**Kick-off memo: automatic doner machine**

A franchise group of doner shops wants a counter-top machine that roasts an upright doner cone with gas and slices it by itself. Skilled cutters are hard to find, and hand-cut portions vary. We plan for 200 machines a year at a works cost of about €6,000. Design, processes and suppliers are open.

**Meat**
- Cones up to 450 mm across, 650 mm tall and 90 kg, frozen onto 15 mm square spits, whose ends may be made to suit the machine.
- Slices 0.5 to 5 mm thick, in strips 20 to 70 mm wide, both set by shop staff.
- The machine cuts unaided until no more than 10 kg is left. Staff may finish the rest by hand.

**Heat and supply**
- Four gas radiants, 13 kW together, each with its own tap. Staff must be able to keep the heat close as the cone shrinks.
- The shops' gas arrives at 21 to 50 mbar for an R½ male taper thread at the rear.
- A burner that goes out must shut off its own gas, even in a power cut.
- 230 V single phase, 400 W at most.

**Place**
- While it works, everything, moving parts included, stays within 850 mm width, 950 mm depth and 1,350 mm height. Hose and cord are extra.
- Machine and full cone together load the counter with no more than 300 kg.
- The kitchen is hot, greasy and steamy, and the machine runs all day.

**Safety and cleaning**
- In normal work the knife pushes toward the meat with no more than 200 N.
- An emergency stop within reach of the operator stops the blade and all motion.
- The blade's guard comes off only with a tool.
- Whatever collects fat or slices comes out for washing without tools.

# The design

Axes: x runs across the machine from the spit's centre line, y runs back from the base's front, z runs up from the counter.

**1. What the cone asks of the knife**

The cone's radius is 225 mm, so the knife needs about 205 mm of approach plus room to stand clear. I give it 230 mm: the edge travels from 250 to 20 mm from the spit's axis. A 650 mm cone on a plate whose top is at z = 371 ends at 1,021. The edge therefore runs from z = 362 to 1,037, a lift of 675 mm. Strip width comes from turning the spit between strokes: 20/225 and 70/225 rad are 5° and 18°.

**2. Move the knife, not the meat**

Moving the spit toward a fixed knife would shift 90 kg and change the distance to the burners at every cut. Putting the approach slide on the lift's arm would need a guide about 418 mm long (230 travel, 110 between blocks, 77.5 block length), out in heat and fat.

So the whole column moves in y, on rails in a closed housing at the base's left. The lift is inside the column, and only the arm comes out, through a brushed slot.

**3. An approach that gives way**

A 1.2 N·m closed-loop stepper turns a 16 mm lead ball screw. It stalls at 2π × 1.2 / 0.016 × 0.9 = 424 N, and its drive limits normal thrust to 150 N. A 5 mm lead would stall near 1,360 N and bend the arm. The steep lead also lets a hand push the column back.

The arm is 40 × 20 × 3 mm stainless tube. Its weakest section is the 20 mm cable hole, 394.5 mm from the knife's axis. Stall gives 420 × 394.5 / 1,030 mm³ = about 160 MPa there, against a yield of about 210.

A straight arm would stand 15 mm nearer the spit than the edge and hit the meat. The arm is therefore cranked forward by 95 mm.

**4. A lift that holds without power**

A 200 W servo with a spring brake drives a toothed belt through a 10:1 gearbox. On a pulley of 19.1 mm pitch radius it gives 0.64 × 10 / 0.0191 × 0.9 = 300 N. The arm and head weigh an estimated 8 kg, or 80 N.

Two size 15 rails stand on a folded 5 mm steel spine. A 3 mm angle boxes its front corner, because an open channel twists under the knife's thrust.

**5. Setting the slice at the blade**

The 140 mm blade is hardened 420 steel. Its motor drives it directly at 2,000 rpm, with 0.9 N·m (13 N at the edge) all day and 2.6 N·m (37 N) in crust. The axis points 10° upward. This puts the lower edge 12 mm ahead of the blade's centre, so the central screw stays off the meat.

A sprung follower under the blade feels the surface, and the approach follows its sensor. Staff turn an eccentric pin through half a turn. It shifts the blade by 4.5 mm against the follower, from 0.5 to 5 mm of slice.

**6. Turning and releasing 90 kg**

The full cone's inertia is ½ × 90 × 0.225² = 2.3 kg·m². Reaching 36°/s in 0.1 s takes 14 N·m. A 1.9 N·m stepper can't do that directly, so it drives a 50:1 worm reducer. The output is rated at 26 N·m, which needs 0.52 N·m at the motor before losses. The worm also holds the cone still.

A 30205 taper bearing carries the weight. The spit's grooved foot rests on hardened balls and rides out under shock. The balls bear at 66°, so without friction a full cone lets go at 900 N × 0.014 m × tan 66° = 28 N·m, under the reducer's 39. The price is a weaker grip as the cone gets lighter. A shallower foot, with the balls at 57°, would hold only 2.2 N·m at 10 kg, and crust can ask 2.8.

**7. Heat that follows the cone**

Four 3.25 kW radiants stand in one housing that slides by hand on two 12 mm rods and is held by a clamp knob. Fully back, the mesh is 55 mm from a 450 mm cone. The 160 mm travel keeps that gap down to a diameter of 130 mm. Fixed burners would end up 215 mm from such a cone. Each tap has a thermocouple valve that needs no mains.

**8. Fat goes down and comes out**

Slices land on a perforated tray, and fat runs through it into a pan and on to a drawer. The pan's collar is higher than its rear rim, so fat overflows before it reaches the spit's bearings. Spit, tray and hub lift off. With the burners fully back, the pan rises 35 mm and comes out forward.

**9. Electrics away from the heat**

Mains stays in a tower at the left rear; everything that leaves it is 48 V or less. One drag chain in the axis housing and one in the column carry the leads, and the knife and follower leads run inside the arm. The stop button drops the drives' enable at once, so that they brake, and cuts their power 0.5 s later.

**Making, at 200 a year**
- *Panels, pans, guards:* 304 sheet, mostly 1.5 mm, laser cut and folded. This needs no tooling of its own, but asks for bend radii and corner reliefs.
- *Frame:* 18 sawn 40 × 40 × 3 mm tubes, welded, with rivet nuts for the screws.
- *Spine:* mild steel, folded and welded, then the rail seats are milled, since welding distorts it. Painted.
- *Rail plate:* 12 mm steel. The seats of both rails and of the screw's three supports are milled in one set-up, which lines them up.
- *Spit and knife shafts, hubs, bosses:* turned 304.
- *Knife's cradle, quill and nose:* machined aluminium, anodised.
- *Blade:* cut oversize, hardened, ground.
- *Burner slides and pipes:* brass shoes with dry bushes; bent copper pipe.
- *Bought:* motors, gear units, rails, ball screw, belt, bearings, radiants, taps, governor, drives, switchgear.

**Assembly and service**
1. Weld the frame; set rivet nuts and feet.
2. Fit the spit's bearings, reducer and motor.
3. Build the approach on its plate and bolt it in.
4. Close the base.
5. Build the lift on its spine; bolt it to the approach's ribs.
6. Add arm and knife head; close the column.
7. Mount tower, electrics and control pod.
8. Build and leak-test the burner unit, slide in its rods and set them in their posts.
9. Add top arm, pan, hub, tray, spit and drawer.

A lid opens over the approach's screw for greasing. Four screws and two dowels hold the knife unit on its saddle, and its lead ends in a plug, so it can be exchanged whole.

**Check against the brief**
- *Cone 450 × 650 mm:* met; the edge clears it by 25 mm at the outer end and passes both its ends. The heat-guiding wings beside the burners must be swung outward for a full cone, since they clear it by only 1.5 mm when they point straight ahead.
- *90 kg:* bearing and drive are sized for it; to be tested.
- *Slices and strips:* each setting covers its own range, but strips of 70 mm are missed when they are thin, and on a thin cone at any setting. At 0.5 mm deep in a round 450 mm cone, even a straight edge cuts only 2 × √(2 × 225 × 0.5) = 30 mm wide, and the round blade less. In a 200 mm cone, even 5 mm deep gives only 2 × √(2 × 100 × 5) = 63 mm. The blade's edge and the order of cuts must be reworked for them; actual cuts to be tested. The column may give an estimated 0.02 mm per newton at the top.
- *Down to 10 kg:* to be tested. The foot then holds 100 N × 0.014 m × tan 66° = 3.1 N·m, and crust can ask 37 N × 0.075 m = 2.8 N·m. A full cone still rides out at 28 N·m, under the reducer's 39. Friction raises both the grip and this limit, so both are to be tested. A coefficient of about 0.11 is enough to bring a full cone to the reducer's limit: 900 N × 0.014 m × tan (66° + 6.1°) = 39 N·m. If the test shows more, the foot must sit a little higher, since friction then helps to hold the light cone. Once the cone is thinner than its 155 mm plate, the stroke ends above the plate and leaves a stub.
- *13 kW, four taps, R½:* taps and thread met. 4 × 3.25 kW holds at one pressure only: fixed jets give √(50/21) = 1.54 times as much heat at 50 mbar as at 21. A governor that gives the jets 15 mbar must therefore come in the box with a hose of its own, and the jets are made for that pressure. The gas fitter fixes it to the wall, ahead of the machine's thread, and the machine mustn't be lit without it. At 21 mbar, governor, hoses, taps and pipes together have 6 mbar to pass the gas for 13 kW; their losses must be worked out when the governor is chosen. Operation at 21 and 50 mbar to be tested.
- *Heat kept close:* met, 55 mm down to 130 mm diameter.
- *Flame failure without mains:* provided at each tap; to be tested.
- *230 V, 400 W:* 230 V met; 400 W missed in short peaks, since the knife alone can take 2.6 N·m × 209 rad/s = 543 W in crust. Its drive must slow the blade as torque rises, to a limit to be worked out with all losses; crust then takes longer, and whether the slower blade still cuts it cleanly is to be tested. The steady draw is to be tested: all axes at their ratings give 307 W of mechanical power, before losses and controls.
- *Envelope:* met without the screen, at 761 × 842 × 1,207 mm with the knife fully out and up. The drawer, pulled out to be emptied, needs about 150 mm more in front.
- *300 kg on the counter:* estimated at about 250 kg; to be weighed.
- *Push under 200 N:* 150 N by the drive's limit; to be tested. A failed limit allows 420 N.
- *Emergency stop:* provided on the control pod; stopping time to be tested.
- *Guard needs a tool:* met, two slotted screws. It has no switch, and the cutting edge below stays open. A screen round front and sides must keep hands out, with the stop button and gas taps left outside it. Its door must stay locked until the blade and all motion have stopped, since a hand may be quicker; the envelope leaves 89 mm in width and 108 mm in depth. Staff then pause the cut to take slices.
- *Washing without tools:* met for spit, hub, tray, pan and drawer. Missed for the blade, its guard and the follower, which fat spatters: they need tools. The follower must get a fastening that opens by hand. Blade and guard stay open, since the brief also wants the guard held by a tool; the buyer must say how these two may be washed.
- *All-day work in heat and grease:* to be tested.
- *€6,000:* not costed. Folded sheet without its own tooling, steppers on the two slow axes and painted mild steel inside the column serve it.

One more weak spot: the gap between column and tower closes to 27 mm. Only the thrust limit and the drive's obstacle trip protect a hand there. The screen must reach back to the tower and close it off.

The screen, governor, power limit, rework for 70 mm strips and follower's new fastening aren't yet in the model that follows. All five must be in before any machine is sold.

design.py (build123d, millimetres) builds the pieces and their assembly, and ends with product, the parts list, where each made piece names the folder of its shop programs. Its other words: bodies: what moves as one, the first standing still; joins: how the copies of a body hold; joints: a tree, each at 0 in the pose drawn; stops: copies that meet at the end of a range; loops: pins that close a linkage; couples: gears, screws, belts and cables; followers: pushed along until they touch; springs: their two ends; cables: drawn only; order: each copy with the way it comes from, and how far; show: about six seconds of the product at work; along: threaded on before the wire is fixed; beside: lies by the product; bends: pressed aside as the other moves; carries: the load of its use; yearly: how many are made in a year; spec: the ratings, loads, sizes and flows of such a product; drives: what moves each axis; tools: tool points with their payload; unit: two parts of one bought reducer or screw. Part 1 of 6:

FILE: design.py
"""Doner slicing robot with four gas radiants. x = 0 on the spit's centre line, y = 0 on the base's front, z = 0 on the bench."""
import functools
import math

from build123d import *


X, Y, Z = Vector(1, 0, 0), Vector(0, 1, 0), Vector(0, 0, 1)
SIDES = (1, -1)  # right, left

# ---- Stock and threads
THIN, SHEET, STOUT, HEAVY = 1, 1.5, 2, 3
BEND_R = {1: 1, 1.5: 1.5, 2: 2, 3: 4, 5: 6}  # inside radius for each thickness
PITCH = {3: 0.5, 4: 0.7, 5: 0.8, 6: 1, 8: 1.25, 10: 1.5, 12: 1.75}
CLEARANCE = {2.9: 3.2, 3: 3.4, 4: 4.5, 4.2: 4.5, 5: 5.5, 6: 6.6, 8: 9}
PILOT = {2.9: 2.3, 4.2: 3.3}  # for tapping screws
RIVET_NUT = {5: (7, 9, 9.8), 6: (9, 11, 11.2)}  # hole, countersunk head, length as set
CLINCH_NUT = {4: (5.4, 7.9), 5: (6.4, 8.7)}  # hole, body
EDGE_BREAK, SHORT_EDGE = 0.3, 10  # outer panels are brushed in the flat, and small sheet pieces tumbled
LEAD_IN, TIGHT, BEARING_FIT = 0.5, 0.03, 0.01  # interference on the diameter: of a press fit, and of a bearing's seat (k5, M7)

# ---- Base
HALF, DEPTH, DECK = 240, 725, 250
TUBE, TUBE_WALL, TUBE_R = 40, 3, 5  # frame tube
SILL_Z, TOP_Z = 50, DECK - SHEET - TUBE / 2
SILL_TOP, SKIRT = SILL_Z + TUBE / 2, SILL_Z - TUBE / 2 - SHEET
SIDE_X, FRONT_Y, REAR_Y = HALF - SHEET - TUBE / 2, SHEET + TUBE / 2, DEPTH - SHEET - TUBE / 2
INSIDE_X, OUTSIDE_X = SIDE_X - TUBE / 2, SIDE_X + TUBE / 2
POST_HOLES_Z = (118, 184)
DECK_LIP = 19
SKIN_RETURN, SKIN_RETURN_X, SKIN_SCREW_X, SKIN_SCREW_Y, FLOOR_SCREW_X = 28, (-240, 150), 224, (180, 545), (-285, 176)  # underneath
FOOT_D, FOOT_H, FOOT_BUSH_D, FOOT_LEFT = 33, 27, 20, -346
DRAWER_X, DRAWER_W, DRAWER_D, DRAWER_TOP = 25, 332, 228, 186  # the box behind the front
DRAWER_H = DRAWER_TOP - SILL_TOP - SHEET
DRAWER_FRONT, DRAWER_FRONT_Z, PULL_OUT, PULL_DROP = (-150, 232), (50, 197), 24, 15
PAN_HALF, PAN_Y, PAN_LEAN, PAN_LOW = 194, (26, 584), 12, 268
PAN_KNEE_Y, PAN_REAR_HALF, PAN_HORN, PEG_D, PEG_L = 438, 110, (10, 5), 6, 12
TRAY_HALF, TRAY_Y, TRAY_Z, FLARE_OUT, FLARE_UP = 235, (-10, 272), 279, 50, 37
STRAINER_D, STRAINER_PITCH, STRAINER_COUNT, STRAINER_Y = 10, 30, (12, 7), 150
DRAINS = [Pos(DRAWER_X, 120, DECK + SHEET), Pos(DRAWER_X + 90, 120, PAN_LOW - 6)]  # the second stands up as an overflow
DRAIN_D, COLLAR_D, COLLAR_H = 30, 64, 20  # the collar is higher than the pan's rim
POD_X, POD_Z, POD_TOP_Y, POD_KNEE = (-358, -226), (50, 222), -30, (-80, 88)
SCREEN, SCREEN_CUT, SCREEN_HOLES, GLASS, HOME_KEY, STOP_AT = (98, 126), (80, 108), (89, 96), (54, 95), (11, 10), (-42, 72)
POD_SCREWS_X, POD_SCREWS_Z = (-336, -243.5), (40, 236)
RESET_AT = (-22, 120)
PANEL_HOLE = 22.3  # IEC 60947-5-1, 22 mm devices

# ---- Spit
SPIT_Y, SPIT_AF, SPIT_SHOULDER, SPIT_TIP_D, SPIT_TOP = 315, 15, 1041, 10, 1082
MEAT_PLATE_D, MEAT_PLATE_Z = 155, 368
CARRIER_GAP, SPIT_PLATE_T, REDUCER_PILOT, REDUCER_PCD = 75, 8, 60, 75  # size 040 worm reducer
SPIT_PLATE_Z = TOP_Z - TUBE / 2
REDUCER_Z, WORM_OFFSET, WORM_DROP, WORM_FLANGE, SLEEVE_L, WORM_RATIO = SPIT_PLATE_Z - SPIT_PLATE_T, 40, 35.5, 70, 75, 50
HOUSING_D, HOUSING_TOP, HOUSING_FLANGE, HOUSING_FLANGE_D, TAPER_Z, TAPER_W = 60, 262, 8, 92, 236, 16.25
HUB_D, HUB_Z, HUB_PIN_Z, HUB_PIN_L, HUB_FLOOR, BALL_R, KEY_Z = 78, 264, 270, 40, 286, 14, 165
HUB_SKIRT, HUB_GROOVE, FUNNEL, FOOT_LEAD = 8, (28, 36, 9.5), 10, 2  # the groove's radii and depth
SPIT_JOURNAL, BALL_Z = 25.015, HUB_FLOOR - 1  # m5
FOOT_Z, FOOT_CONE = BALL_Z + 1.63, 13  # so low that the driving balls bear at 66 degrees
TOP_ARM_D, TOP_ARM_WALL, TOP_ARM_Z, TOP_ARM_R, TOP_ARM_END = 30, 3, 1104, 45, 15
TOP_FLANGE, TOP_BOLT_X = (100, 38, 5), 36
TOP_PIN_D, TOP_PIN_Z, TOP_PIN_L, TOP_BOSS_NOSE, TOP_LOCK_L = 18, 1072, 78, 15, 8

# ---- Approach axis
APPROACH = (-15, 215)
AXIS_X, AXIS_TOP, LID_END = (-348, -250), 282, 290
PLATE_T, RIB_T, RAW_PLATE_T, SEAT_R, SEAT_ROOM, SUPPORT_ROOM = 10, 12, 12, 6, 0.5, 0.15
RAIL_SEAT_X, RAIL_LAND_X, RAIL_PLATE_Z = -OUTSIDE_X - PLATE_T, -OUTSIDE_X - RAW_PLATE_T, (72, 246)
RAIL_PITCH = 60
# Profile rails: width, height, screw, counterbore depth, height over the block, block width, length, holes along, across, thread depth
RAIL_20, RAIL_15 = (20, 17.5, 5, 8.5, 30, 44, 77.5, 36, 32, 6), (15, 15, 4, 5.3, 28, 34, 61.4, 26, 26, 5)
X_RAIL_Z, X_RAIL_Y, X_RAIL_L, X_BLOCK_Y = (88, 222), 260, 440, (100, 210)
CARRIAGE_X, CARRIAGE_Y, CARRIAGE_Z = RAIL_SEAT_X - RAIL_20[4], (60, 250), (48, 248)
CARRIAGE_FACE = CARRIAGE_X - PLATE_T
RIB_Y, RIB_Z, RIB_SCREWS_Y = (75, 235), (58, 192), (95, 155, 215)
RIB_TOP, RIB_SLOT = RIB_Z[1] + RIB_T / 2, (RIB_Y[0] + APPROACH[0] - 3, RIB_Y[1] + APPROACH[1] + 3)
BRUSH_BACK, BRUSH_REACH, BRUSH_T = 22, 52, 6
NUT_BLOCK, NUT_Y, NUT_PCD, NUT_BORE, SCREW_LEAD = (48, 52, 40), 230, 38, 28.5, 16  # the steep lead keeps the thrust low, and lets a hand push the column back
SCREW_X, SCREW_Z = CARRIAGE_FACE - NUT_BLOCK[0] / 2, 150
BUFFER_H, BUFFER_X = 10, -281
FLOAT_Y, FIXED_Y = CARRIAGE_Y[0] + APPROACH[0] - BUFFER_H, CARRIAGE_Y[1] + APPROACH[1] + BUFFER_H
FLOAT_T, FIXED_T, MOTOR_PLATE_T, CAP_T, SUPPORT_W, MOTOR_PLATE_W = 14, 20, 12, 5, 52, 58
CAP_RELIEF = (47, 0.3)  # diameter and depth: the cap stands clear of the fixed block, so that it clamps the outer rings
COUPLING_Y, MOTOR_Y = FIXED_Y + 39, FIXED_Y + 78
STEPPER, STEPPER_L, STEPPER_HOLES, STEPPER_PILOT, STEPPER_FLANGE = 56.4, 76, 47.14, 38.1, 5  # NEMA 23
SWITCH_H, SWITCH_SEAT, SWITCH_HOLES, SWITCH_LEAD = 26, 21, 20, 8  # each switch looks across 2 at its carriage, this far before the buffer
CLIP_BORE, CLIP_T, CLIP_SCREW = 12, 1.2, 14
COMB_X, COMB_Y, COMB_H, RISER_X = (-356, -340), (174, RIB_Y[1]), 9, -375.5
COMB_WAYS = {"follower": (187, 3), "knife": (194, 6), "switches": (201, 4), "brake": (206.5, 3), "encoder": (212.5, 5), "servo": (220, 6)}  # each cable's y and diameter
HATCH, HATCH_LAP, KEY_WINDOW = (410, 470, 120, 169), (8, 15), (515, 541, 138, 162)  # service openings (y0, y1, z0, z1): to the far switch and, from inside the tower, to the coupling
CABLE_DROP, CABLE_WAY_Y, POD_WAY = (-312, 693), 655, (-264, SCREW_Z + SUPPORT_W / 2 + CLIP_T + CLIP_BORE / 2)  # where cables pass the cover's top, the rail plate and the base's front

# ---- Column and lift
LIFT = (-295, 380)  # the edge runs from 9 below the meat plate's top to 16 above the tallest cone
COLUMN_X, COLUMN_Y, COLUMN_Z, STEP_X, STEP_Y = (-474, -364), (30, 270), (42, 1160), -352, 140
SLOT_Z, BOOT_X, BOOT_TOP, BOOT_SPACER, BOOT_WAY = (AXIS_TOP + 2, COLUMN_Z[1] - 2), COLUMN_X[1] - 2, 296, 6, (176, 13)
SPINE_T, SPINE_FLANGE = 5, 80
SPINE_BACK = COLUMN_X[0] + SHEET
SPINE_FACE = SPINE_BACK + SPINE_T
BRACE_LEGS, BRACE_HOLE = (24, 34), 10  # the angle that boxes the spine's front corner, behind the lift carriage
Z_RAIL_Y, Z_RAIL_Z, Z_RAIL_L, Z_BLOCK_Z, Z_SWITCH_LEAD = (125, 232), 715, 830, (630, 715), 4
Z_SEAT_X = SPINE_FACE - 0.5  # the rails' seats, milled after welding
RAIL_WASHER = (4.3, 7, 0.5)  # it locks each rail screw, and keeps its tip 0.7 off the cover
SLIDE_X, SLIDE_Z = Z_SEAT_X + RAIL_15[4], (587, 755)
SLIDE_FACE = SLIDE_X + PLATE_T
BELT_PITCH, BELT_W, PULLEY_TEETH, BELT_BACK, BELT_LAND, TOOTH_H = 5, 15, 24, 1.168, 0.572, 1.9  # HTD 5M
PULLEY_R = PULLEY_TEETH * BELT_PITCH / 2 / math.pi
BELT_X, BELT_Y, PULLEY_Z, IDLER_Z, CLAMP_Z = SLIDE_FACE + PULLEY_R + BELT_BACK, 58, 250, 1105, 595
GEAR_Y, GEAR_L, GEAR_PILOT, GEAR_PCD, GEAR_RATIO, BRACKET_T = 90, 58, 40, 52, 10, 12
SERVO, SERVO_L, SERVO_PCD, SERVO_PILOT, SERVO_FLANGE = 60, 112, 70, 50, 7
BRACKET_TOP, HEAD_PLATE_Z, HEAD_PLATE_T = SLIDE_Z[0] + LIFT[0] - BUFFER_H, SLIDE_Z[1] + LIFT[1] + BUFFER_H, 8
FORK, FORK_GAP, FORK_TOP, FORK_BRIDGE, TENSION_X = 36, 23, 33, 11, 12  # the idler can be drawn up by 4 and let down by 6
IDLER_NOTCH = (10, 50)  # width and height: the lift carriage's corner passes beside the idler and its fork
FILTER_Y, FILTER_Z, COLUMN_FILTER = 150, 125, (110, 93)
CHAIN_D, CHAIN_H, CHAIN_FOOT, CHAIN_X, CHAIN_BOW_Y, CHAIN_BOW_Z = 17, 13, 3.6, -320, 113, 898
Z_CHAIN_X, CHAIN_BRACKET, CHAIN_BRACKET_Y, CHAIN_BRACKET_Z = -410, (30, 20, 4), 143, (667, 697)

# ---- Arm and head. Head sizes run along the knife's axis (y) from the blade's edge, and up from that axis (z).
ARM_W, ARM_H, ARM_WALL, ARM_R, ARM_Z, ARM_Y, ARM_END = 20, 40, 3, 4, 660, -10, 110
ARM_FRONT, ARM_BACK, ARM_SOLE, ARM_TOP = ARM_Y - ARM_W / 2, ARM_Y + ARM_W / 2, ARM_Z - ARM_H / 2, ARM_Z + ARM_H / 2
NECK_Y, CRANK_X, CRANK, ARM_FOOT_T = 85, -352, 50, 8
NECK_WAY_X, KNIFE_WAY_X, FEELER_WAY = -394.5, -42, (-138, 667)  # where leads enter and leave the arm
CRANK_L = (NECK_Y - ARM_Y) / math.sin(math.radians(CRANK))
NECK_L = CRANK_X - SLIDE_FACE - ARM_FOOT_T
BAR_X = CRANK_X + CRANK_L * math.cos(math.radians(CRANK))
GUARD_Z, GUARD_FACETS, GUARD_ANGLE, GUARD_SCREWS_Z = (591, 787), (40, 48, 30), 45, (637, 670)
KNIFE_Y, KNIFE_Z, TILT = 68, 726, 10
HEAD_HALF, HEAD_Y, HEAD_Z = 50, (-154, -19), (-48, 38)
CRADLE_HALF, CRADLE_Y, CRADLE_Z = HEAD_HALF - SHEET, (-136, -36), (-41.5, HEAD_Z[1] - SHEET)
CRADLE_STEP_X, ARCH_Y, ARCH_Z = -31.5, (-102, -72), -29.5  # room for the knife's lead, and for the arm
SADDLE_T, SADDLE_TAB_X, SADDLE_TAB, CRADLE_DOWELS, DOWEL_FIT, DOWEL_FLOAT = 6, 30, 4, ((0, -129), (38, -112)), 5.02, 1
SADDLE_Z = CRADLE_Z[0] - SADDLE_T
SADDLE_END = (ARM_FRONT - KNIFE_Y + SADDLE_Z * math.sin(math.radians(TILT))) / math.cos(math.radians(TILT))
QUILL_D, QUILL_PLAY, QUILL_Y, STATOR_D, STATOR_Y, STACK, NOSE_Y, NOSE_SCREW_Y = 56, 0.1, (-133, -24), 50, -82, 30, (-44, -16), -29
REAR_BEARING_Y, SOCKET_X, SOCKET_Y, SOCKET_ROOM, SOCKET_WAY, PLUG_RISE, PLUG_TAIL = -104, 20, -114, 20, 19, 28.5, 28
QUILL_RING, NOSE_RING = (55, 2, -42, 59.2, 3), (47, 1.5, -38, 47.6, 2)  # O-rings: bore, cord, place, groove's diameter and width
BEARING_SLIP = 0.01  # play on the diameter of the knife's outer rings, which slide in their seats (H7)
WAVE_Y, WAVE_D, WAVE_BORE, WAVE_T, WAVE_H, WAVES = NOSE_Y[0] + 11, 34.6, 29, 0.4, 1.7, 3  # the wave washer as fitted; it is 3.8 high when free
HUB_Y, HUB_BOSS_D, HUB_FLATS, SPINDLE_FLAT = -13, 26, 22, 5.2
SLICE, PIN_Y, PIN_D, PIN_H = (0.5, 5), -122, 14, 48
JOURNAL_D, STUD_D, THROW, DOG_Y, DETENT_Z = 22, 12, (SLICE[1] - SLICE[0]) / 2, -105, 32.25
NOTCHES, NOTCH_D, GROOVE_R, TRACK_W, DETENT_D, DETENT_L, DETENT_BALL = 7, 2.2, JOURNAL_D / 2 - 0.4, 3.2, 5, 12, 3
SETTINGS = [180 * k / (NOTCHES - 1) - 90 for k in range(NOTCHES)]  # from the thinnest slice to the thickest
POINTER_D, POINTER_L, POINTER_R, POINTER_Z, TICK_R, TICK = 2, 8, 10, -0.5, 12.5, 0.3
BLADE_D, BLADE_T, BLADE_BEVEL, BLADE_BORE = 140, 2, 8, 12
DRIVE_PINS = [Rot(0, 0, turn) * Pos(r, 0, 0) for r, turn in ((16, 90), (19, 210))]  # uneven, so that the blade fits one way round only
SHIELD_HALF, SHIELD_Z, SHIELD_BAND, SHIELD_LIP, COVER_Y, COVER_Z, COVER_SCREW, COVER_PIN_Z = 76, (-40, 66), 20, 28, 4.5, (-12, 76), (-5.5, 54), 30
FOLLOWER_OUT, FOLLOWER_IN = 5, 8  # degrees from its working place: the skid feels the meat 9 before the set depth, and gives 15 beyond it
PIVOT, PIVOT_D, PIVOT_BLOCK, PIVOT_WELL, PIVOT_BUSH = (-108, 36, ARM_SOLE - 4), 10, (36, 50, 30), (20, 7), (12, 9, 18)
SKID_X, SKID_RAMP, SKID_RISE, SKID_H = (42, 140), 30, 9, 17  # from the pivot
SKID_Y = round(KNIFE_Y + BLADE_D / 2 * math.sin(math.radians(TILT)) - sum(SLICE) / 2, 1) - PIVOT[1]  # at work it lies a mean slice behind the blade's edge
STOP_R, STOP_D, SPRING_R, SPRING_RISE, SPRING_D, SPRING_WIRE, SPRING_COILS, SPRING_FREE, GUIDE_D, GUIDE_L = 27, 5, 29, 14, 9, 0.9, 18, 55, 5, 45
FEELER_SIZE, FEELER_HOLES, FEELER_GAP, MAGNET, HEAT_SHIELD_X, HEAT_SHIELD_GAP = (36, 27, 7), 28, 1.5, (6, 2.5), (-150, -66), 6

# ---- Cooker
COOKER_HALF, COOKER_Y, COOKER_Z, COOKER_TRAVEL = 215, (505, 683), (277, 1069), 160
MOUTH_X, THROAT_X, RADIANT_Y, CAP_RIM = 180, 172, 598, 27
RADIANT_W, RADIANT_H, RADIANT_Z, RADIANT_DEEP, MESH_PITCH, MESH_DEEP = 235, 175, 323, 28, (10, 14), 0.9
RADIANTS_Z = [RADIANT_Z + (k + 0.5) * RADIANT_H for k in range(4)]
TAP_Y, TAP_DROP, TAP_L, TAP_PIPE, TAP_HOLES, JET_X = 627, 45, 50, 17, 33, 95
TAPS_Z, TAPS_OPEN = [z - TAP_DROP for z in RADIANTS_Z], (0, 50, 0, 0)
GAS_X = COOKER_HALF - SHEET - TAP_PIPE
MANIFOLD, MANIFOLD_WALL, MANIFOLD_R, MANIFOLD_Y, MANIFOLD_Z, INLET_Z, INLET_L = 25, 3, 4, 584, (COOKER_Z[0] + HEAVY, 912), 312, 105
INLET_D, INLET_THREAD, INLET_GAUGE, INLET_ROOM, ANCHOR_Y, TEST_Z = 22, (20.96, 1.814, 15), 8.2, 20, 665, 450
PIPE_D, PIPE_WALL, PIPE_R, PIPE_LEG, PIPE_SEAT, PROBE_X = 6.35, 0.8, 13, 18, 6, 132  # 1/4 inch copper
SLED_X, SLED_FRONT, SLED_DROP, CLAMP_Y = 262, 320, 206, 415
ROD_D, ROD_Z, ROD_SEAT, SHOE_L, SHOE_Y, SHOE_BOLT_X, ROD_POST = 12, 261, 8, 25, (512.5, 667.5), 233, (20, 26, 22)
SHOE_BUSH_D, ROD_PLAY, ROD_FLOAT = 14, 0.3, 1.5  # the right rod guides; the left one floats sideways in its posts, for the frame's error and the hot cooker's growth
ROD_Y = (SHOE_Y[0] - SHOE_L / 2 - COOKER_TRAVEL, SHOE_Y[1] + SHOE_L / 2)
WING_X, WING_Y, WING_Z, WING_ROD_D, WING_KNOB_Z = 202, 493, (388, 1058), 8, 465
WING_FACETS, WING_TONGUE, WING_SLOT = ((4, 2), (4, -27), (8, -49), (-4, -68)), (14, 26), 45

# ---- Tower
TOWER_X, TOWER_Y, TOWER_TOP, TOWER_RETURN = (-469, -270), (512, DEPTH), 875, 20
OUTRIGGER_Y = TOWER_Y[0] + SHEET + TUBE / 2
LAMP, HOOD_X, HOOD_Y, HOOD_H, HOOD_EAVE = (-448, 550), (-425, -392), (533, 562), 55, 22
PANEL_T, PANEL_Y, PANEL_Z, STANDOFF_L = 5, (533.5, 703.5), (288, 868), 10
PANEL_X = TOWER_X[1] - STANDOFF_L - PANEL_T
PANEL_MID = sum(PANEL_Y) / 2
DRIVES_Y, DRIVES_Z, BOARD_Z, DIN_Z, SUPPLY_AT = [PANEL_MID + 40 * (k - 1.5) for k in range(4)], 792, 666, 560, (616, 401)
BOARD, BOARD_T, BOARD_HOLES, SUPPLY_HOLES = (160, 100), 1.6, [(75 * i, 45 * j) for i in (1, 0, -1) for j in SIDES], (150, 50)
BOARD_PLUGS = {f"J{k + 1}": (-60 + 24 * (k % 6), 44 if k >= 6 else -44) for k in range(12)}
FAN, FAN_HOLES, FAN_AT, TOWER_FILTER, TOWER_FILTER_Z = 80, 71.5, (-415, 800), (120, 115), 190
GLAND_AT, MAIN_SWITCH_AT, EARTH_AT = (-420, 620), (-410, 340), (547, 470)
GASKET_T, LOUVRE_T, SUPPLY_SIZE = 1.5, 8, (225, 124, 41)
DOOR_X, DOOR = TOWER_X[0] - GASKET_T, (TOWER_Y[0] + 3, DEPTH - 3, SILL_TOP + 1, TOWER_TOP - 2)


# ---- Places
def seat(point, way, across=None):
    """A place at point whose z axis looks along way."""
    across = across or (Y if abs(Vector(way).X) > 0.5 else X)
    return Location(Plane(origin=point, x_dir=across, z_dir=way))


def grid(place, along, across, rise=0):
    """Four places on the corners of a rectangle about place."""
    return [place * Pos(i * along / 2, j * across / 2, rise) for i in SIDES for j in SIDES]


def ring(place, pcd, count, start=45, rise=0):
    return [place * Rot(0, 0, start + 360 * k / count) * Pos(pcd / 2, 0, rise) for k in range(count)]


def along_rail(place, size, length):
    count = int((length - 14) // RAIL_PITCH) + 1
    return [place * Pos((k - (count - 1) / 2) * RAIL_PITCH, 0, size[1] - size[3]) for k in range(count)]


FLIP = Rot(180, 0, 0)
TOP_TUBES = [seat((s * SIDE_X, 2 * SHEET, TOP_Z), Y) for s in SIDES]
SIDE_SILLS = [seat((s * SIDE_X, FRONT_Y + TUBE / 2, SILL_Z), Y) for s in SIDES]
FRONT_SILL, REAR_SILL = seat((FOOT_LEFT - 13, FRONT_Y, SILL_Z), X), seat((TOWER_X[0] + STOUT, REAR_Y, SILL_Z), X)
OUTRIGGER, REAR_TUBE = seat((TOWER_X[0] + STOUT, OUTRIGGER_Y, SILL_Z), X), seat((-INSIDE_X, REAR_Y, TOP_Z), X)
CROSS_TUBES, CROSS_SILL = [seat((-INSIDE_X, y, TOP_Z), X) for y in (FRONT_Y, SPIT_Y - CARRIER_GAP, SPIT_Y + CARRIER_GAP)], seat((-INSIDE_X, DRAWER_D - TUBE / 2, SILL_Z), X)
POSTS = [Pos(s * SIDE_X, y, SILL_TOP) * Rot(0, 0, 180 * (s > 0 and y == SPIT_Y)) for s in SIDES for y in (FRONT_Y, SPIT_Y, REAR_Y)]
FRAME = {  # the places of each tube, and its length
    "Top tube": (TOP_TUBES, DEPTH - 3 * SHEET), "Side sill": (SIDE_SILLS, REAR_Y - FRONT_Y - TUBE), "Frame post": (POSTS, TOP_Z - SILL_Z - TUBE),
    "Front sill": ([FRONT_SILL], OUTSIDE_X - SHEET - FRONT_SILL.position.X), "Rear sill": ([REAR_SILL], OUTSIDE_X - REAR_SILL.position.X), "Outrigger": ([OUTRIGGER], -OUTSIDE_X - OUTRIGGER.position.X),
    "Rear tube": ([REAR_TUBE], 2 * INSIDE_X), "Cross tube": (CROSS_TUBES, 2 * INSIDE_X), "Cross sill": ([CROSS_SILL], 2 * INSIDE_X),
}
FEET = [Pos(x, y, FOOT_H) for y in (FRONT_Y, REAR_Y) for x in (SIDE_X, FOOT_LEFT)]
SPIT = Pos(0, SPIT_Y, 0)
PEG_IN = PEG_D / 2 + SHEET + 0.5 - (TRAY_Z + SHEET - PEG_L - DECK) * math.tan(math.radians(PAN_LEAN))
TRAY_PEGS = [Pos(s * (PAN_HALF - PEG_IN), PAN_Y[0] + PEG_IN, TRAY_Z + SHEET) * FLIP for s in SIDES]  # they stand in the pan's front corners
REDUCER = Pos(0, SPIT_Y, REDUCER_Z)
SPIT_MOTOR = REDUCER * seat((WORM_FLANGE, WORM_OFFSET, -WORM_DROP), -X, -Y)
TOP_LOCK = SPIT * seat((0, 0.03 - TOP_PIN_D / 2 - TOP_LOCK_L, TOP_ARM_Z), -Y)
POD_SLOPE = (Vector(0, POD_TOP_Y, POD_Z[1]) - Vector(0, *POD_KNEE)).normalized()
POD_FACE = seat((sum(POD_X) / 2, (POD_TOP_Y + POD_KNEE[0]) / 2, (POD_Z[1] + POD_KNEE[1]) / 2), X.cross(POD_SLOPE))
STOP_BUTTON, RESET_BUTTON = (seat((POD_X[0], *at), -X) for at in (STOP_AT, RESET_AT))
X_RAILS = [seat((RAIL_SEAT_X, X_RAIL_Y, z), -X) for z in X_RAIL_Z]
X_BLOCKS = [seat((RAIL_SEAT_X, y, z), -X) for z in X_RAIL_Z for y in X_BLOCK_Y]
BLOCK_WASHERS = [at for block_at in X_BLOCKS for at in grid(block_at, *RAIL_20[7:9], RAIL_20[4] + PLATE_T)]
X_SWITCHES = [seat((RAIL_LAND_X, y, SCREW_Z), -X, Z) for y in (CARRIAGE_Y[0] + APPROACH[0] + SWITCH_LEAD, CARRIAGE_Y[1] + APPROACH[1] - SWITCH_LEAD)]
X_BUFFERS = [seat((BUFFER_X, FLOAT_Y, SCREW_Z), Y), seat((BUFFER_X, FIXED_Y, SCREW_Z), -Y)]
BALL_SCREW, BALL_NUT, X_MOTOR, FLOAT_BLOCK = (seat((SCREW_X, y, SCREW_Z), -Y, Z) for y in (FIXED_Y, NUT_Y, MOTOR_Y, FLOAT_Y))
COUPLING = seat((SCREW_X, COUPLING_Y, SCREW_Z), Y, -X)
RIBS = [Pos(CARRIAGE_FACE, RIB_Y[0], z) for z in RIB_Z]
RIB_BRUSH_L, SLOT_BRUSH_L = RIB_SLOT[1] - RIB_SLOT[0] + 4, SLOT_Z[1] - SLOT_Z[0]
RIB_BRUSHES = [seat((AXIS_X[0] - BRUSH_T / 2, RIB_SLOT[0] - 2, z - RIB_T / 2 - 1), X, Y) for z in RIB_Z]
SLOT_BRUSHES = [seat((COLUMN_X[1] + BRUSH_T / 2, NECK_Y, SLOT_Z[0]), -X * s, Z) for s in SIDES]
CLIPS = [Pos(POD_WAY[0], y, SCREW_Z + SUPPORT_W / 2) * Rot(0, 0, 180) for y in (FLOAT_Y - FLOAT_T / 2, FIXED_Y + FIXED_T / 2)]
BOOT_SEATS = [Pos(-420, y, RIB_Z[0] - RIB_T / 2) * FLIP for y in (92, 218)]
Z_RAILS = [seat((Z_SEAT_X, y, Z_RAIL_Z), X, Z) for y in Z_RAIL_Y]
RAIL_WASHERS = [at for rail in Z_RAILS for at in along_rail(rail, RAIL_15, Z_RAIL_L)]
Z_BLOCKS = [seat((Z_SEAT_X, y, z), X, Z) for y in Z_RAIL_Y for z in Z_BLOCK_Z]
Z_MID_Y = sum(Z_RAIL_Y) / 2
# Milled seats (y0, y1, z0, z1). The first rail of each pair lies against its seat's shoulder; the second has room to be set parallel by the carriage.
# The screw's three supports lie against their seats' lower shoulders, which bring them in line.
X_SEATS = [(X_RAIL_Y - X_RAIL_L / 2 - SEAT_R, X_RAIL_Y + X_RAIL_L / 2 + SEAT_R, z - RAIL_20[0] / 2 - k * SEAT_ROOM, z + RAIL_20[0] / 2 + SEAT_ROOM) for k, z in enumerate(X_RAIL_Z)]
X_SEATS += [(y - SEAT_R, y + t + SEAT_R, SCREW_Z - w / 2, SCREW_Z + w / 2 + SUPPORT_ROOM) for y, t, w in ((FLOAT_Y - FLOAT_T, FLOAT_T, SUPPORT_W), (FIXED_Y, FIXED_T, SUPPORT_W), (MOTOR_Y - MOTOR_PLATE_T, MOTOR_PLATE_T, MOTOR_PLATE_W))]
Z_SEATS = [(y - RAIL_15[0] / 2 - k * SEAT_ROOM, y + RAIL_15[0] / 2 + SEAT_ROOM, Z_RAIL_Z - Z_RAIL_L / 2 - SEAT_R, Z_RAIL_Z + Z_RAIL_L / 2 + SEAT_R) for k, y in enumerate(Z_RAIL_Y)]
Z_SWITCHES = [seat((SPINE_FACE, Z_MID_Y, z), X) for z in (SLIDE_Z[0] + LIFT[0] + Z_SWITCH_LEAD, SLIDE_Z[1] + LIFT[1] - Z_SWITCH_LEAD)]
JUNCTION = seat((SPINE_FACE, Z_MID_Y, 380), X)
Z_BUFFERS = [seat((SLIDE_X + PLATE_T / 2, GEAR_Y - BRACKET_T / 2, BRACKET_TOP), Z), seat((SLIDE_X + PLATE_T / 2, Z_RAIL_Y[1], HEAD_PLATE_Z), -Z)]
GEARBOX, LIFT_MOTOR, PULLEY, BELT = (seat((BELT_X, y, PULLEY_Z), -Y, Z) for y in (GEAR_Y, GEAR_Y + GEAR_L, BELT_Y + 18, BELT_Y))
IDLER, FORK_AT, BELT_CLAMP = seat((BELT_X, BELT_Y, IDLER_Z), -Y, Z), Pos(BELT_X, BELT_Y, IDLER_Z), seat((SLIDE_FACE, BELT_Y, CLAMP_Z), X, Z)
TENSIONERS = [Pos(BELT_X + s * TENSION_X, BELT_Y, HEAD_PLATE_Z) for s in SIDES]
CHAIN_ENDS = [seat((CHAIN_X, 150, RIB_TOP), Z, Y), seat((CHAIN_X, 300, AXIS_TOP - SHEET), -Z, Y),
              seat((Z_CHAIN_X, COLUMN_Y[1] - SHEET - SPINE_T, 710), -Y, -Z), seat((Z_CHAIN_X, CHAIN_BRACKET_Y + CHAIN_BRACKET[2], 690), Y, -Z)]
CHAIN_MOUTHS = [(at * Pos(-6, 0, CHAIN_H)).position for at in CHAIN_ENDS]
X_CHAIN_SIZE = (CHAIN_MOUTHS[1].Y - CHAIN_BOW_Y, CHAIN_MOUTHS[0].Y - CHAIN_BOW_Y, CHAIN_MOUTHS[1].Z - CHAIN_MOUTHS[0].Z)
Z_CHAIN_SIZE = (CHAIN_BOW_Z - CHAIN_MOUTHS[2].Z, CHAIN_BOW_Z - CHAIN_MOUTHS[3].Z, CHAIN_MOUTHS[2].Y - CHAIN_MOUTHS[3].Y)
X_CHAIN = seat((CHAIN_X, CHAIN_BOW_Y, (CHAIN_MOUTHS[0].Z + CHAIN_MOUTHS[1].Z) / 2), -X, Y)
Z_CHAIN = seat((*tuple((CHAIN_MOUTHS[2] + CHAIN_MOUTHS[3]) / 2)[:2], CHAIN_BOW_Z), (CHAIN_MOUTHS[2] - CHAIN_MOUTHS[3]).cross(-Z), -Z)
NECK, CRANK_AT, BAR = Pos(SLIDE_FACE + ARM_FOOT_T, NECK_Y, ARM_Z), Pos(CRANK_X, NECK_Y, ARM_Z) * Rot(0, 0, -CRANK), Pos(BAR_X, ARM_Y, ARM_Z)
HEAD = Pos(0, KNIFE_Y, KNIFE_Z) * Rot(TILT, 0, 0)
KNIFE = HEAD * Rot(-90, 0, 0)  # z along the knife's axis, y down
DOWELS = [HEAD * Pos(x, y, SADDLE_Z + 1) for x, y in CRADLE_DOWELS]
DOWEL_HOLE, DOWEL_SLOT = (seat((*at, CRADLE_Z[0]), Z, Vector(CRADLE_DOWELS[1]) - Vector(CRADLE_DOWELS[0])) for at in CRADLE_DOWELS)
SOCKET = KNIFE * seat((SOCKET_X, 0, SOCKET_Y), -Z, -X)
THICKNESS_PIN = HEAD * Pos(0, PIN_Y, HEAD_Z[1])
DETENT = HEAD * seat((-JOURNAL_D / 2 - 0.03, PIN_Y, DETENT_Z), X)
TICKS = [(Pos(0, PIN_Y, HEAD_Z[1]) * Rot(0, 0, turn) * Pos(TICK_R, 0, 0), 2 + k) for k, turn in enumerate(SETTINGS)]  # place and length, which grows with the slice
NOTCH_SEAT = math.sqrt(GROOVE_R**2 - NOTCH_D**2 / 4) + math.sqrt(DETENT_BALL**2 - NOTCH_D**2) / 2 + 0.06  # the ball's centre from the pin's axis
BEARINGS_6001 = [BALL_SCREW * Pos(0, 0, -8), BALL_SCREW * Pos(0, 0, -16), KNIFE * Pos(0, 0, REAR_BEARING_Y)]
COVER_SEATS = [seat((s * (SHIELD_HALF + SHEET), *COVER_SCREW), X * s) for s in SIDES]
COVER_PINS = [seat((s * (SHIELD_HALF - STOUT), COVER_SCREW[0], COVER_PIN_Z), X * s) for s in SIDES]
FOLLOWER, PIVOT_AT = Pos(*PIVOT) * Rot(0, 0, FOLLOWER_OUT), Pos(*PIVOT[:2], ARM_SOLE)
FEELER = PIVOT_AT * Pos(0, 0, PIVOT_BLOCK[2])
PIVOT_BUSHES = [PIVOT_AT * FLIP, FEELER * Pos(0, 0, -PIVOT_WELL[1])]
PIVOT_L, PIVOT_CLIP_Z = FEELER.position.Z - FEELER_GAP - PIVOT[2], PIVOT_BUSHES[1].position.Z + 1.1 - PIVOT[2]
SPRING_SEAT = seat((PIVOT[0] + SPRING_R, ARM_BACK, PIVOT[2] + SPRING_RISE), Y)
SPRING_L = PIVOT[1] - ARM_BACK + (SPRING_R - SPRING_D / 2) * math.tan(math.radians(FOLLOWER_OUT))
HEAT_SHIELD_SEATS = [seat((PIVOT[0] + s * 12, ARM_BACK + PIVOT_BLOCK[1], ARM_SOLE + 12), Y) for s in SIDES]
RADIANTS = [seat((0, RADIANT_Y, z), -Y) for z in RADIANTS_Z]
RADIANT_HOLES = [seat((s * RADIANT_W / 2, rise, -15), X * s) for s in SIDES for rise in (-60, 60)]
TAPS = [seat((COOKER_HALF - SHEET, TAP_Y, z), X) for z in TAPS_Z]
PROBES = [seat((PROBE_X, RADIANT_Y, z), -Y) for z in RADIANTS_Z]
UNIONS = [seat((x, TAP_Y + TAP_L / 2, z - drop), Y) for z in RADIANTS_Z for x, drop in ((GAS_X, TAP_DROP), (JET_X, 0))]
TAP_UNIONS = [seat((GAS_X, TAP_Y - TAP_L / 2, z), -Y) for z in TAPS_Z]
TEST_POINT = seat((GAS_X, MANIFOLD_Y, TEST_Z), Y)
PIPE_SPAN = Vector(JET_X - GAS_X, 0, TAP_DROP)
SHOES = [Pos(s * SIDE_X, y, ROD_Z) * Rot(0, 0, 90 - 90 * s) for s in SIDES for y in SHOE_Y]
SHOE_NUTS = [Pos(s * SHOE_BOLT_X, y, COOKER_Z[0] + SHEET) for s in SIDES for y in SHOE_Y]
ROD_POSTS = [Pos(s * SIDE_X, y, DECK) * Rot(0, 0, turn) for s in SIDES for y, turn in zip(ROD_Y, (180, 0))]
WINGS = [Pos(s * WING_X, WING_Y, WING_Z[0]) for s in SIDES]
WING_STRAPS = [Pos(s * WING_X, WING_Y, COOKER_Z[1] + SHEET) for s in SIDES]
WING_FACET = (Vector(*WING_FACETS[2]) - Vector(*WING_FACETS[1])).normalized()
WING_KNOBS = [wing * seat((s * (WING_FACETS[1][0] + WING_FACETS[2][0]) / 2, (WING_FACETS[1][1] + WING_FACETS[2][1]) / 2, WING_KNOB_Z - WING_Z[0]), (-s * WING_FACET.Y, WING_FACET.X, 0), Z) for s, wing in zip(SIDES, WINGS)]
CLAMP = seat((SLED_X, CLAMP_Y, TOP_Z), X)
DRIVES = [seat((PANEL_X, y, DRIVES_Z), -X, Z) for y in DRIVES_Y]
BOARD_AT, DIN_RAIL, SUPPLY = seat((PANEL_X - STANDOFF_L + PANEL_T, PANEL_MID, BOARD_Z), -X, -Y), seat((PANEL_X, PANEL_MID, DIN_Z), -X), seat((PANEL_X, *SUPPLY_AT), -X, Z)
DIN_WIDTHS = {"Breaker": 18, "Contactor": 27, "Safety relay": 22.5, "Logic supply": 35, "Terminals": 35}
DIN_DEVICES = {"Breaker-1": -74.5, "Contactor-1": -51.5, "Contactor-2": -24, "Safety relay-1": 1.25, "Logic supply-1": 30.5, "Terminals-1": 66}  # places along the rail
DIN_AT = {copy: DIN_RAIL * Pos(along, 0, 0) for copy, along in DIN_DEVICES.items()}
PANEL_POSTS = grid(seat((TOWER_X[1], PANEL_MID, sum(PANEL_Z) / 2), -X), 150, 562)
BOARD_POSTS = [BOARD_AT * Pos(*at, -STANDOFF_L) for at in BOARD_HOLES]
FAN_PLACE, MAIN_SWITCH = seat((FAN_AT[0], DEPTH - SHEET, FAN_AT[1]), -Y), seat((MAIN_SWITCH_AT[0], DEPTH, MAIN_SWITCH_AT[1]), Y)
FILTER_PLACE, GLAND = seat((DOOR_X, PANEL_MID, TOWER_FILTER_Z), X), seat((*GLAND_AT, SILL_TOP), -Z)
MAINS_PLUG = seat((GLAND_AT[0] + 110, 790, 18), X)
LAMP_AT, EARTH_STUD = Pos(*LAMP, TOWER_TOP), seat((PANEL_X + PANEL_T, *EARTH_AT), -X)
WELD_STUDS = [seat((MAIN_SWITCH_AT[0] + 40, DEPTH - SHEET, MAIN_SWITCH_AT[1]), -Y), seat((DOOR_X, 660, 440), X), seat((CHAIN_X, REAR_Y - TUBE / 2, SILL_Z), -Y)]  # earth of the tower, its door and the frame
EARTH_TAGS = [EARTH_STUD * Pos(0, 0, PANEL_T), *[at * Pos(0, 0, 1) for at in WELD_STUDS]]
MOTOR_GLAND = seat((-OUTSIDE_X, CABLE_WAY_Y, SCREW_Z), X)
GROMMETS = {  # hole, bore, sheet, and the place of each outer face
    "Tower grommet": (50, 42, SHEET, [Pos(*CABLE_DROP, AXIS_TOP)]),
    "Pod grommet": (20, 15, SHEET, [seat((POD_WAY[0], 0, POD_WAY[1]), -Y)]),
    "Neck grommet": (20, 15, ARM_WALL, [seat((NECK_WAY_X, NECK_Y + ARM_W / 2, ARM_Z), Y)]),
    "Lead grommet": (10, 6.5, ARM_WALL, [Pos(KNIFE_WAY_X, ARM_Y, ARM_TOP), seat((FEELER_WAY[0], ARM_BACK, FEELER_WAY[1]), Y)]),
    "Wing grommet": (12, WING_ROD_D - 0.5, STOUT, [at * Pos(0, 0, STOUT) for at in WING_STRAPS]),
}

# ---- Screws: standard, diameter, length, and the place of each head
# Those of the spit's drive, both axes, the arm and the head, and the detent, also take medium thread-locker
CAP, BUTTON, SUNK, GRUB, TAPPING = "ISO4762", "ISO7380", "ISO10642", "ISO4026", "TAPPING"
SCREWS = {
    "Skin screw": (BUTTON, 5, 12, [*[seat((HALF, y, TOP_Z + 6), X) for y in (14, DEPTH - 14)], *[seat((x, 16, SKIRT), -Z) for x in (-150, 120)], *[seat((SKIN_SCREW_X, y, SKIRT), -Z) for y in SKIN_SCREW_Y]]),
    "Side screw": (BUTTON, 6, 16, [seat((HALF, SPIT_Y, z), X) for z in POST_HOLES_Z]),
    "Back screw": (BUTTON, 6, 16, [seat((s * SIDE_X, DEPTH, z), Y) for s in SIDES for z in POST_HOLES_Z]),
    "Deck screw": (BUTTON, 5, 12, [seat((s * SIDE_X, 120, DECK), Z) for s in SIDES]),
    "Floor screw": (BUTTON, 5, 12, [seat((x, y, SILL_Z - TUBE / 2 - THIN), -Z) for x, y in (
        *[(SKIN_SCREW_X - 2 * SIDE_X, y) for y in SKIN_SCREW_Y], (-330, OUTRIGGER_Y), (FLOOR_SCREW_X[1], CROSS_SILL.position.Y), *[(x, y) for x in FLOOR_SCREW_X for y in (FRONT_Y, REAR_Y)])]),
    "Top arm bolt": (BUTTON, 6, 20, [Pos(s * TOP_BOLT_X, REAR_Y, DECK + TOP_FLANGE[2]) for s in SIDES]),
    "Pod sill screw": (BUTTON, 5, 16, [seat((x, -HEAVY, POD_SCREWS_Z[0]), -Y) for x in POD_SCREWS_X]),
    "Pod screw": (BUTTON, 5, 12, [seat((x, -HEAVY, POD_SCREWS_Z[1]), -Y) for x in POD_SCREWS_X]),
    "Screen screw": (BUTTON, 3, 5, [at * FLIP for at in grid(POD_FACE, *SCREEN_HOLES, -SHEET)]),
    "Reducer screw": (CAP, 6, 25, ring(REDUCER, REDUCER_PCD, 4, rise=SPIT_PLATE_T + HOUSING_FLANGE)),
    "Spit motor screw": (CAP, 5, 12, [at * FLIP for at in grid(SPIT_MOTOR, STEPPER_HOLES, STEPPER_HOLES, -STEPPER_FLANGE)]),
    "Rail plate screw": (CAP, 6, 25, [seat((RAIL_LAND_X, y, z), -X) for y in (FRONT_Y, SPIT_Y, REAR_Y) for z in POST_HOLES_Z]),
    "Approach rail screw": (CAP, 5, 16, [at for rail in X_RAILS for at in along_rail(rail, RAIL_20, X_RAIL_L)]),
    "Approach block screw": (CAP, 5, 16, [at * Pos(0, 0, 1) for at in BLOCK_WASHERS]),
    "Approach switch screw": (CAP, 3, 30, [at * Pos(s * SWITCH_HOLES / 2, 0, SWITCH_SEAT) for at in X_SWITCHES for s in SIDES]),
    "Rib screw": (SUNK, 6, 20, [seat((CARRIAGE_X, y, z), X) for z in RIB_Z for y in RIB_SCREWS_Y]),
    "Nut block screw": (SUNK, 6, 20, [seat((CARRIAGE_X, NUT_Y - 30, SCREW_Z + s * 19), X) for s in SIDES]),
    "Ball nut screw": (CAP, 5, 20, [at * FLIP for at in ring(BALL_NUT, NUT_PCD, 4, rise=-10)]),
    "Bearing cap screw": (CAP, 4, 14, ring(BALL_SCREW, 36, 4, rise=CAP_T)),
    "Support screw": (SUNK, 6, 20, [seat((-OUTSIDE_X, y, SCREW_Z + s * 18), X) for y in (FLOAT_Y - FLOAT_T / 2, FIXED_Y + FIXED_T / 2, MOTOR_Y - MOTOR_PLATE_T / 2) for s in SIDES]),
    "Approach motor screw": (CAP, 5, 12, [at * FLIP for at in grid(X_MOTOR, STEPPER_HOLES, STEPPER_HOLES, -STEPPER_FLANGE)]),
    "Coupling screw": (GRUB, 4, 6, [COUPLING * seat((to_flat + 6, 0, z), X) for to_flat, z in ((4.5, 6), (3.5, 24))]),
    "Axis cover screw": (BUTTON, 5, 10, [seat((AXIS_X[0], y, SCREW_Z), -X) for y in (FLOAT_Y - FLOAT_T / 2, FIXED_Y + FIXED_T / 2, MOTOR_Y - MOTOR_PLATE_T / 2)]),
    "Clip screw": (BUTTON, 4, 10, [at * Pos(CLIP_SCREW, 0, 2 * CLIP_T) for at in CLIPS]),
    "Lid screw": (BUTTON, 4, 8, [seat((AXIS_X[0], y, AXIS_TOP - 16), -X) for y in (12, LID_END - 10)]),
    "Hatch screw": (BUTTON, 4, 6, [seat((AXIS_X[0] - SHEET, sum(HATCH[:2]) / 2, z - s * 8), -X) for z, s in zip(HATCH[2:], SIDES)]),
    "Rib brush screw": (TAPPING, 2.9, 6.5, [at * Pos(20 + 120 * k, BRUSH_REACH - BRUSH_BACK / 2, BRUSH_T / 2 + SHEET) for at in RIB_BRUSHES for k in range(4)]),
    "Slot brush screw": (TAPPING, 2.9, 6.5, [seat((COLUMN_X[1] - SHEET, NECK_Y + s * (BRUSH_REACH - BRUSH_BACK / 2), SLOT_Z[0] + 36 + 200 * k), -X) for s in SIDES for k in range(5)]),
    "Boot screw": (BUTTON, 5, 16, [at * Pos(0, 0, BOOT_SPACER + SHEET) for at in BOOT_SEATS]),
    "Spine screw": (SUNK, 6, 16, [seat((SPINE_BACK, y, z), -X) for z in RIB_Z for y in RIB_SCREWS_Y]),
    "Lift rail screw": (CAP, 4, 14, [at * Pos(0, 0, RAIL_WASHER[2]) for at in RAIL_WASHERS]),
    "Lift block screw": (CAP, 4, 14, [at for block_at in Z_BLOCKS for at in grid(block_at, *RAIL_15[7:9], RAIL_15[4] + PLATE_T)]),
    "Lift switch screw": (CAP, 3, 25, [at * Pos(s * SWITCH_HOLES / 2, 0, SWITCH_SEAT) for at in (*Z_SWITCHES, JUNCTION) for s in SIDES]),
    "Gear bracket screw": (SUNK, 6, 16, [seat((SPINE_BACK, GEAR_Y - BRACKET_T / 2, z), -X) for z in (215, 262)]),
    "Gearbox screw": (CAP, 5, 20, ring(GEARBOX, GEAR_PCD, 4, rise=BRACKET_T)),
    "Lift motor screw": (CAP, 5, 16, [at * FLIP for at in ring(LIFT_MOTOR, SERVO_PCD, 4, rise=-SERVO_FLANGE)]),
    "Pulley screw": (GRUB, 5, 6, [PULLEY * seat((0, -13, 4), -Y)]),
    "Idler axle": (SUNK, 8, 45, [FORK_AT * seat((0, -FORK / 2, 0), -Y)]),
    "Tension screw": (BUTTON, 6, 25, [at * Pos(0, 0, HEAD_PLATE_T) for at in TENSIONERS]),
    "Belt clamp screw": (CAP, 4, 16, grid(BELT_CLAMP, 24, 26, 8)),
    "Chain end screw": (BUTTON, 4, 8, [at * Pos(17, 0, CHAIN_FOOT) for at in (CHAIN_ENDS[0], *CHAIN_ENDS[2:])]),
    "Chain hanger screw": (BUTTON, 4, 10, [CHAIN_ENDS[1] * Pos(17, 0, -SHEET) * FLIP]),
    "Chain bracket screw": (BUTTON, 4, 12, [seat((SLIDE_FACE + CHAIN_BRACKET[2], CHAIN_BRACKET_Y + 13, z + s * 7), X) for z, s in zip(CHAIN_BRACKET_Z, SIDES)]),
    "Cable comb screw": (SUNK, 3, 16, [Pos(COMB_X[1] - 5.5, y + s * 5.5, RIB_TOP + COMB_H) for y, s in zip(COMB_Y, SIDES)]),
    "Column cover screw": (BUTTON, 4, 6, [seat((COLUMN_X[0], y, z), -X) for y in (50, 250) for z in (100, 600, 1100)]),
    "Inner cover screw": (BUTTON, 4, 6, [seat((-410, COLUMN_Y[1], z), Y) for z in (100, 320, 660, 1100)]),
    "Arm screw": (CAP, 6, 16, grid(seat((SLIDE_FACE + ARM_FOOT_T, NECK_Y + 2, ARM_Z), X), 20, 64)),
    "Guard screw": (BUTTON, 4, 8, [seat((ARM_END + 16, ARM_Y - ARM_W / 2 - STOUT, z), -Y) for z in GUARD_SCREWS_Z]),
    "Cradle screw": (SUNK, 5, 16, [HEAD * seat((s * 22, y, SADDLE_Z), -Z) for s in SIDES for y in (-129, -112)]),
    "Head screw": (BUTTON, 4, 8, [HEAD * seat((s * HEAD_HALF, y, z), X * s) for s, y, z in ((1, -128, -34), (-1, -54, -22), (-1, -54, 26))]),
    "Sensor screw": (BUTTON, 3, 10, [FEELER * Pos(s * FEELER_HOLES / 2, 0, FEELER_SIZE[2] - 2) for s in SIDES]),
    "Heat shield screw": (BUTTON, 5, 16, [at * Pos(0, 0, HEAT_SHIELD_GAP + SHEET) for at in HEAT_SHIELD_SEATS]),
    "Nose screw": (BUTTON, 3, 8, [at * seat((0, 0, 0), X) for at in ring(KNIFE, QUILL_D - QUILL_PLAY, 3, 90, NOSE_SCREW_Y)]),
    "Shield screw": (BUTTON, 4, 8, ring(KNIFE, 42, 3, 30, NOSE_Y[1] + STOUT)),

    "Blade hub screw": (GRUB, 4, 6, [KNIFE * seat((SPINDLE_FLAT + 6, 0, HUB_Y + 3.5), X)]),
    "Rod post screw": (SUNK, 5, 35, [at * Pos(0, 19, ROD_POST[2]) for at in ROD_POSTS]),
    "Shoe bolt": (SUNK, 6, 35, [seat((s * SHOE_BOLT_X, y, DECK + 1), -Z) for s in SIDES for y in SHOE_Y]),
    "Radiant screw": (BUTTON, 5, 8, [at * hole * Pos(0, 0, SHEET) for at in RADIANTS for hole in RADIANT_HOLES]),
    "Tap screw": (BUTTON, 4, 8, [at * Pos(s * TAP_HOLES / 2, 0, SHEET + 1) for at in TAPS for s in SIDES]),
    "Manifold screw": (BUTTON, 5, 8, [seat((GAS_X, y, COOKER_Z[0] - HEAVY), -Z) for y in (MANIFOLD_Y + 16, ANCHOR_Y - 22)]),
    "Wing bracket screw": (TAPPING, 4.2, 9.5, [seat((s * WING_X + off, COOKER_Y[0] - STOUT, WING_Z[0] + 20), -Y) for s in SIDES for off in (-5, 5)]),
    "Cooker back screw": (TAPPING, 4.2, 9.5, [seat((s * (COOKER_HALF - 12), COOKER_Y[1], z), Y) for s in SIDES for z in (350, 700)]),
    "Cooker cap screw": (TAPPING, 4.2, 9.5, [seat((s * (COOKER_HALF - 12), COOKER_Y[1] + SHEET, COOKER_Z[1] - 16), Y) for s in SIDES]),
    "Tower screw": (BUTTON, 5, 16, [seat((x, y, SILL_TOP + HEAVY), Z) for x in (-440, -375) for y in (OUTRIGGER_Y, REAR_Y)]),
    "Tower door screw": (BUTTON, 4, 8, [seat((DOOR_X - SHEET, y, z), -X) for y in (TOWER_Y[0] + 12, DEPTH - 12) for z in (100, 470, 845)]),
    "Panel screw": (BUTTON, 4, 12, [at * Pos(0, 0, STANDOFF_L + PANEL_T) for at in PANEL_POSTS]),
    "Drive screw": (BUTTON, 4, 8, [at * Pos(s * 55, 0, 3) for at in DRIVES for s in SIDES]),
    "Supply screw": (BUTTON, 4, 8, [at * FLIP for at in grid(SUPPLY, *SUPPLY_HOLES, -PANEL_T)]),
    "DIN rail screw": (BUTTON, 4, 6, [DIN_RAIL * Pos(s * 60, 0, 1) for s in SIDES]),
    "Board screw": (BUTTON, 3, 8, [BOARD_AT * Pos(*at, BOARD_T) for at in BOARD_HOLES]),
    "Fan screw": (TAPPING, 4.2, 22, [at * FLIP for at in grid(FAN_PLACE, FAN_HOLES, FAN_HOLES, -SHEET - LOUVRE_T)]),
    "Filter screw": (TAPPING, 4.2, 13, [at * FLIP for at in grid(FILTER_PLACE, TOWER_FILTER[0] + 10, TOWER_FILTER[1] + 10, -SHEET)]),
}
# Every screw in the frame runs in a rivet nut; this is what it clamps on the way there
FRAME_GRIP = {"Skin screw": SHEET, "Side screw": SHEET, "Back screw": SHEET, "Deck screw": SHEET, "Floor screw": THIN, "Top arm bolt": TOP_FLANGE[2] + SHEET,
              "Pod sill screw": HEAVY + SHEET, "Rail plate screw": RAW_PLATE_T, "Rod post screw": ROD_POST[2] + SHEET, "Tower screw": HEAVY}
RIVET_NUTS = {d: [at * Pos(0, 0, -grip) for name, grip in FRAME_GRIP.items() if SCREWS[name][1] == d for at in SCREWS[name][3]] for d in RIVET_NUT}
LID_NUTS, HATCH_NUTS = ([at * Pos(0, 0, -2 * SHEET) * FLIP for at in SCREWS[name][3]] for name in ("Lid screw", "Hatch screw"))
DOOR_NUTS = [at * Pos(0, 0, -2 * SHEET - GASKET_T) * FLIP for at in SCREWS["Tower door screw"][3]]
POD_NUT = SCREWS["Pod screw"][3][0] * Pos(0, 0, -HEAVY - SHEET) * FLIP


# ---- Features, each added to or cut from the part that is being built
LOW, HIGH, CUT = (Align.CENTER, Align.CENTER, Align.MIN), (Align.CENTER, Align.CENTER, Align.MAX), Mode.SUBTRACT


def block(x0, x1, y0, y1, z0, z1, mode=Mode.ADD):
    with Locations(((x0 + x1) / 2, (y0 + y1) / 2, (z0 + z1) / 2)):
        Box(abs(x1 - x0), abs(y1 - y0), abs(z1 - z0), mode=mode)


def barrel(d, z0, z1, at=Location(), mode=Mode.ADD):
    with Locations(at * Pos(0, 0, z0)):
        Cylinder(d / 2, z1 - z0, align=LOW, mode=mode)


def holes(places, d, depth):
    with Locations(*places):
        Cylinder(d / 2, depth, align=HIGH, mode=CUT)


def tapped(places, d, depth):
    """Blind threads, with the drilled hole three pitches deeper."""
    holes(places, d, depth)
    holes(places, round(d - PITCH[d], 1), depth + 3 * PITCH[d])


def heads(name, on):
    return [on.inverse() * at for at in SCREWS[name][3]]
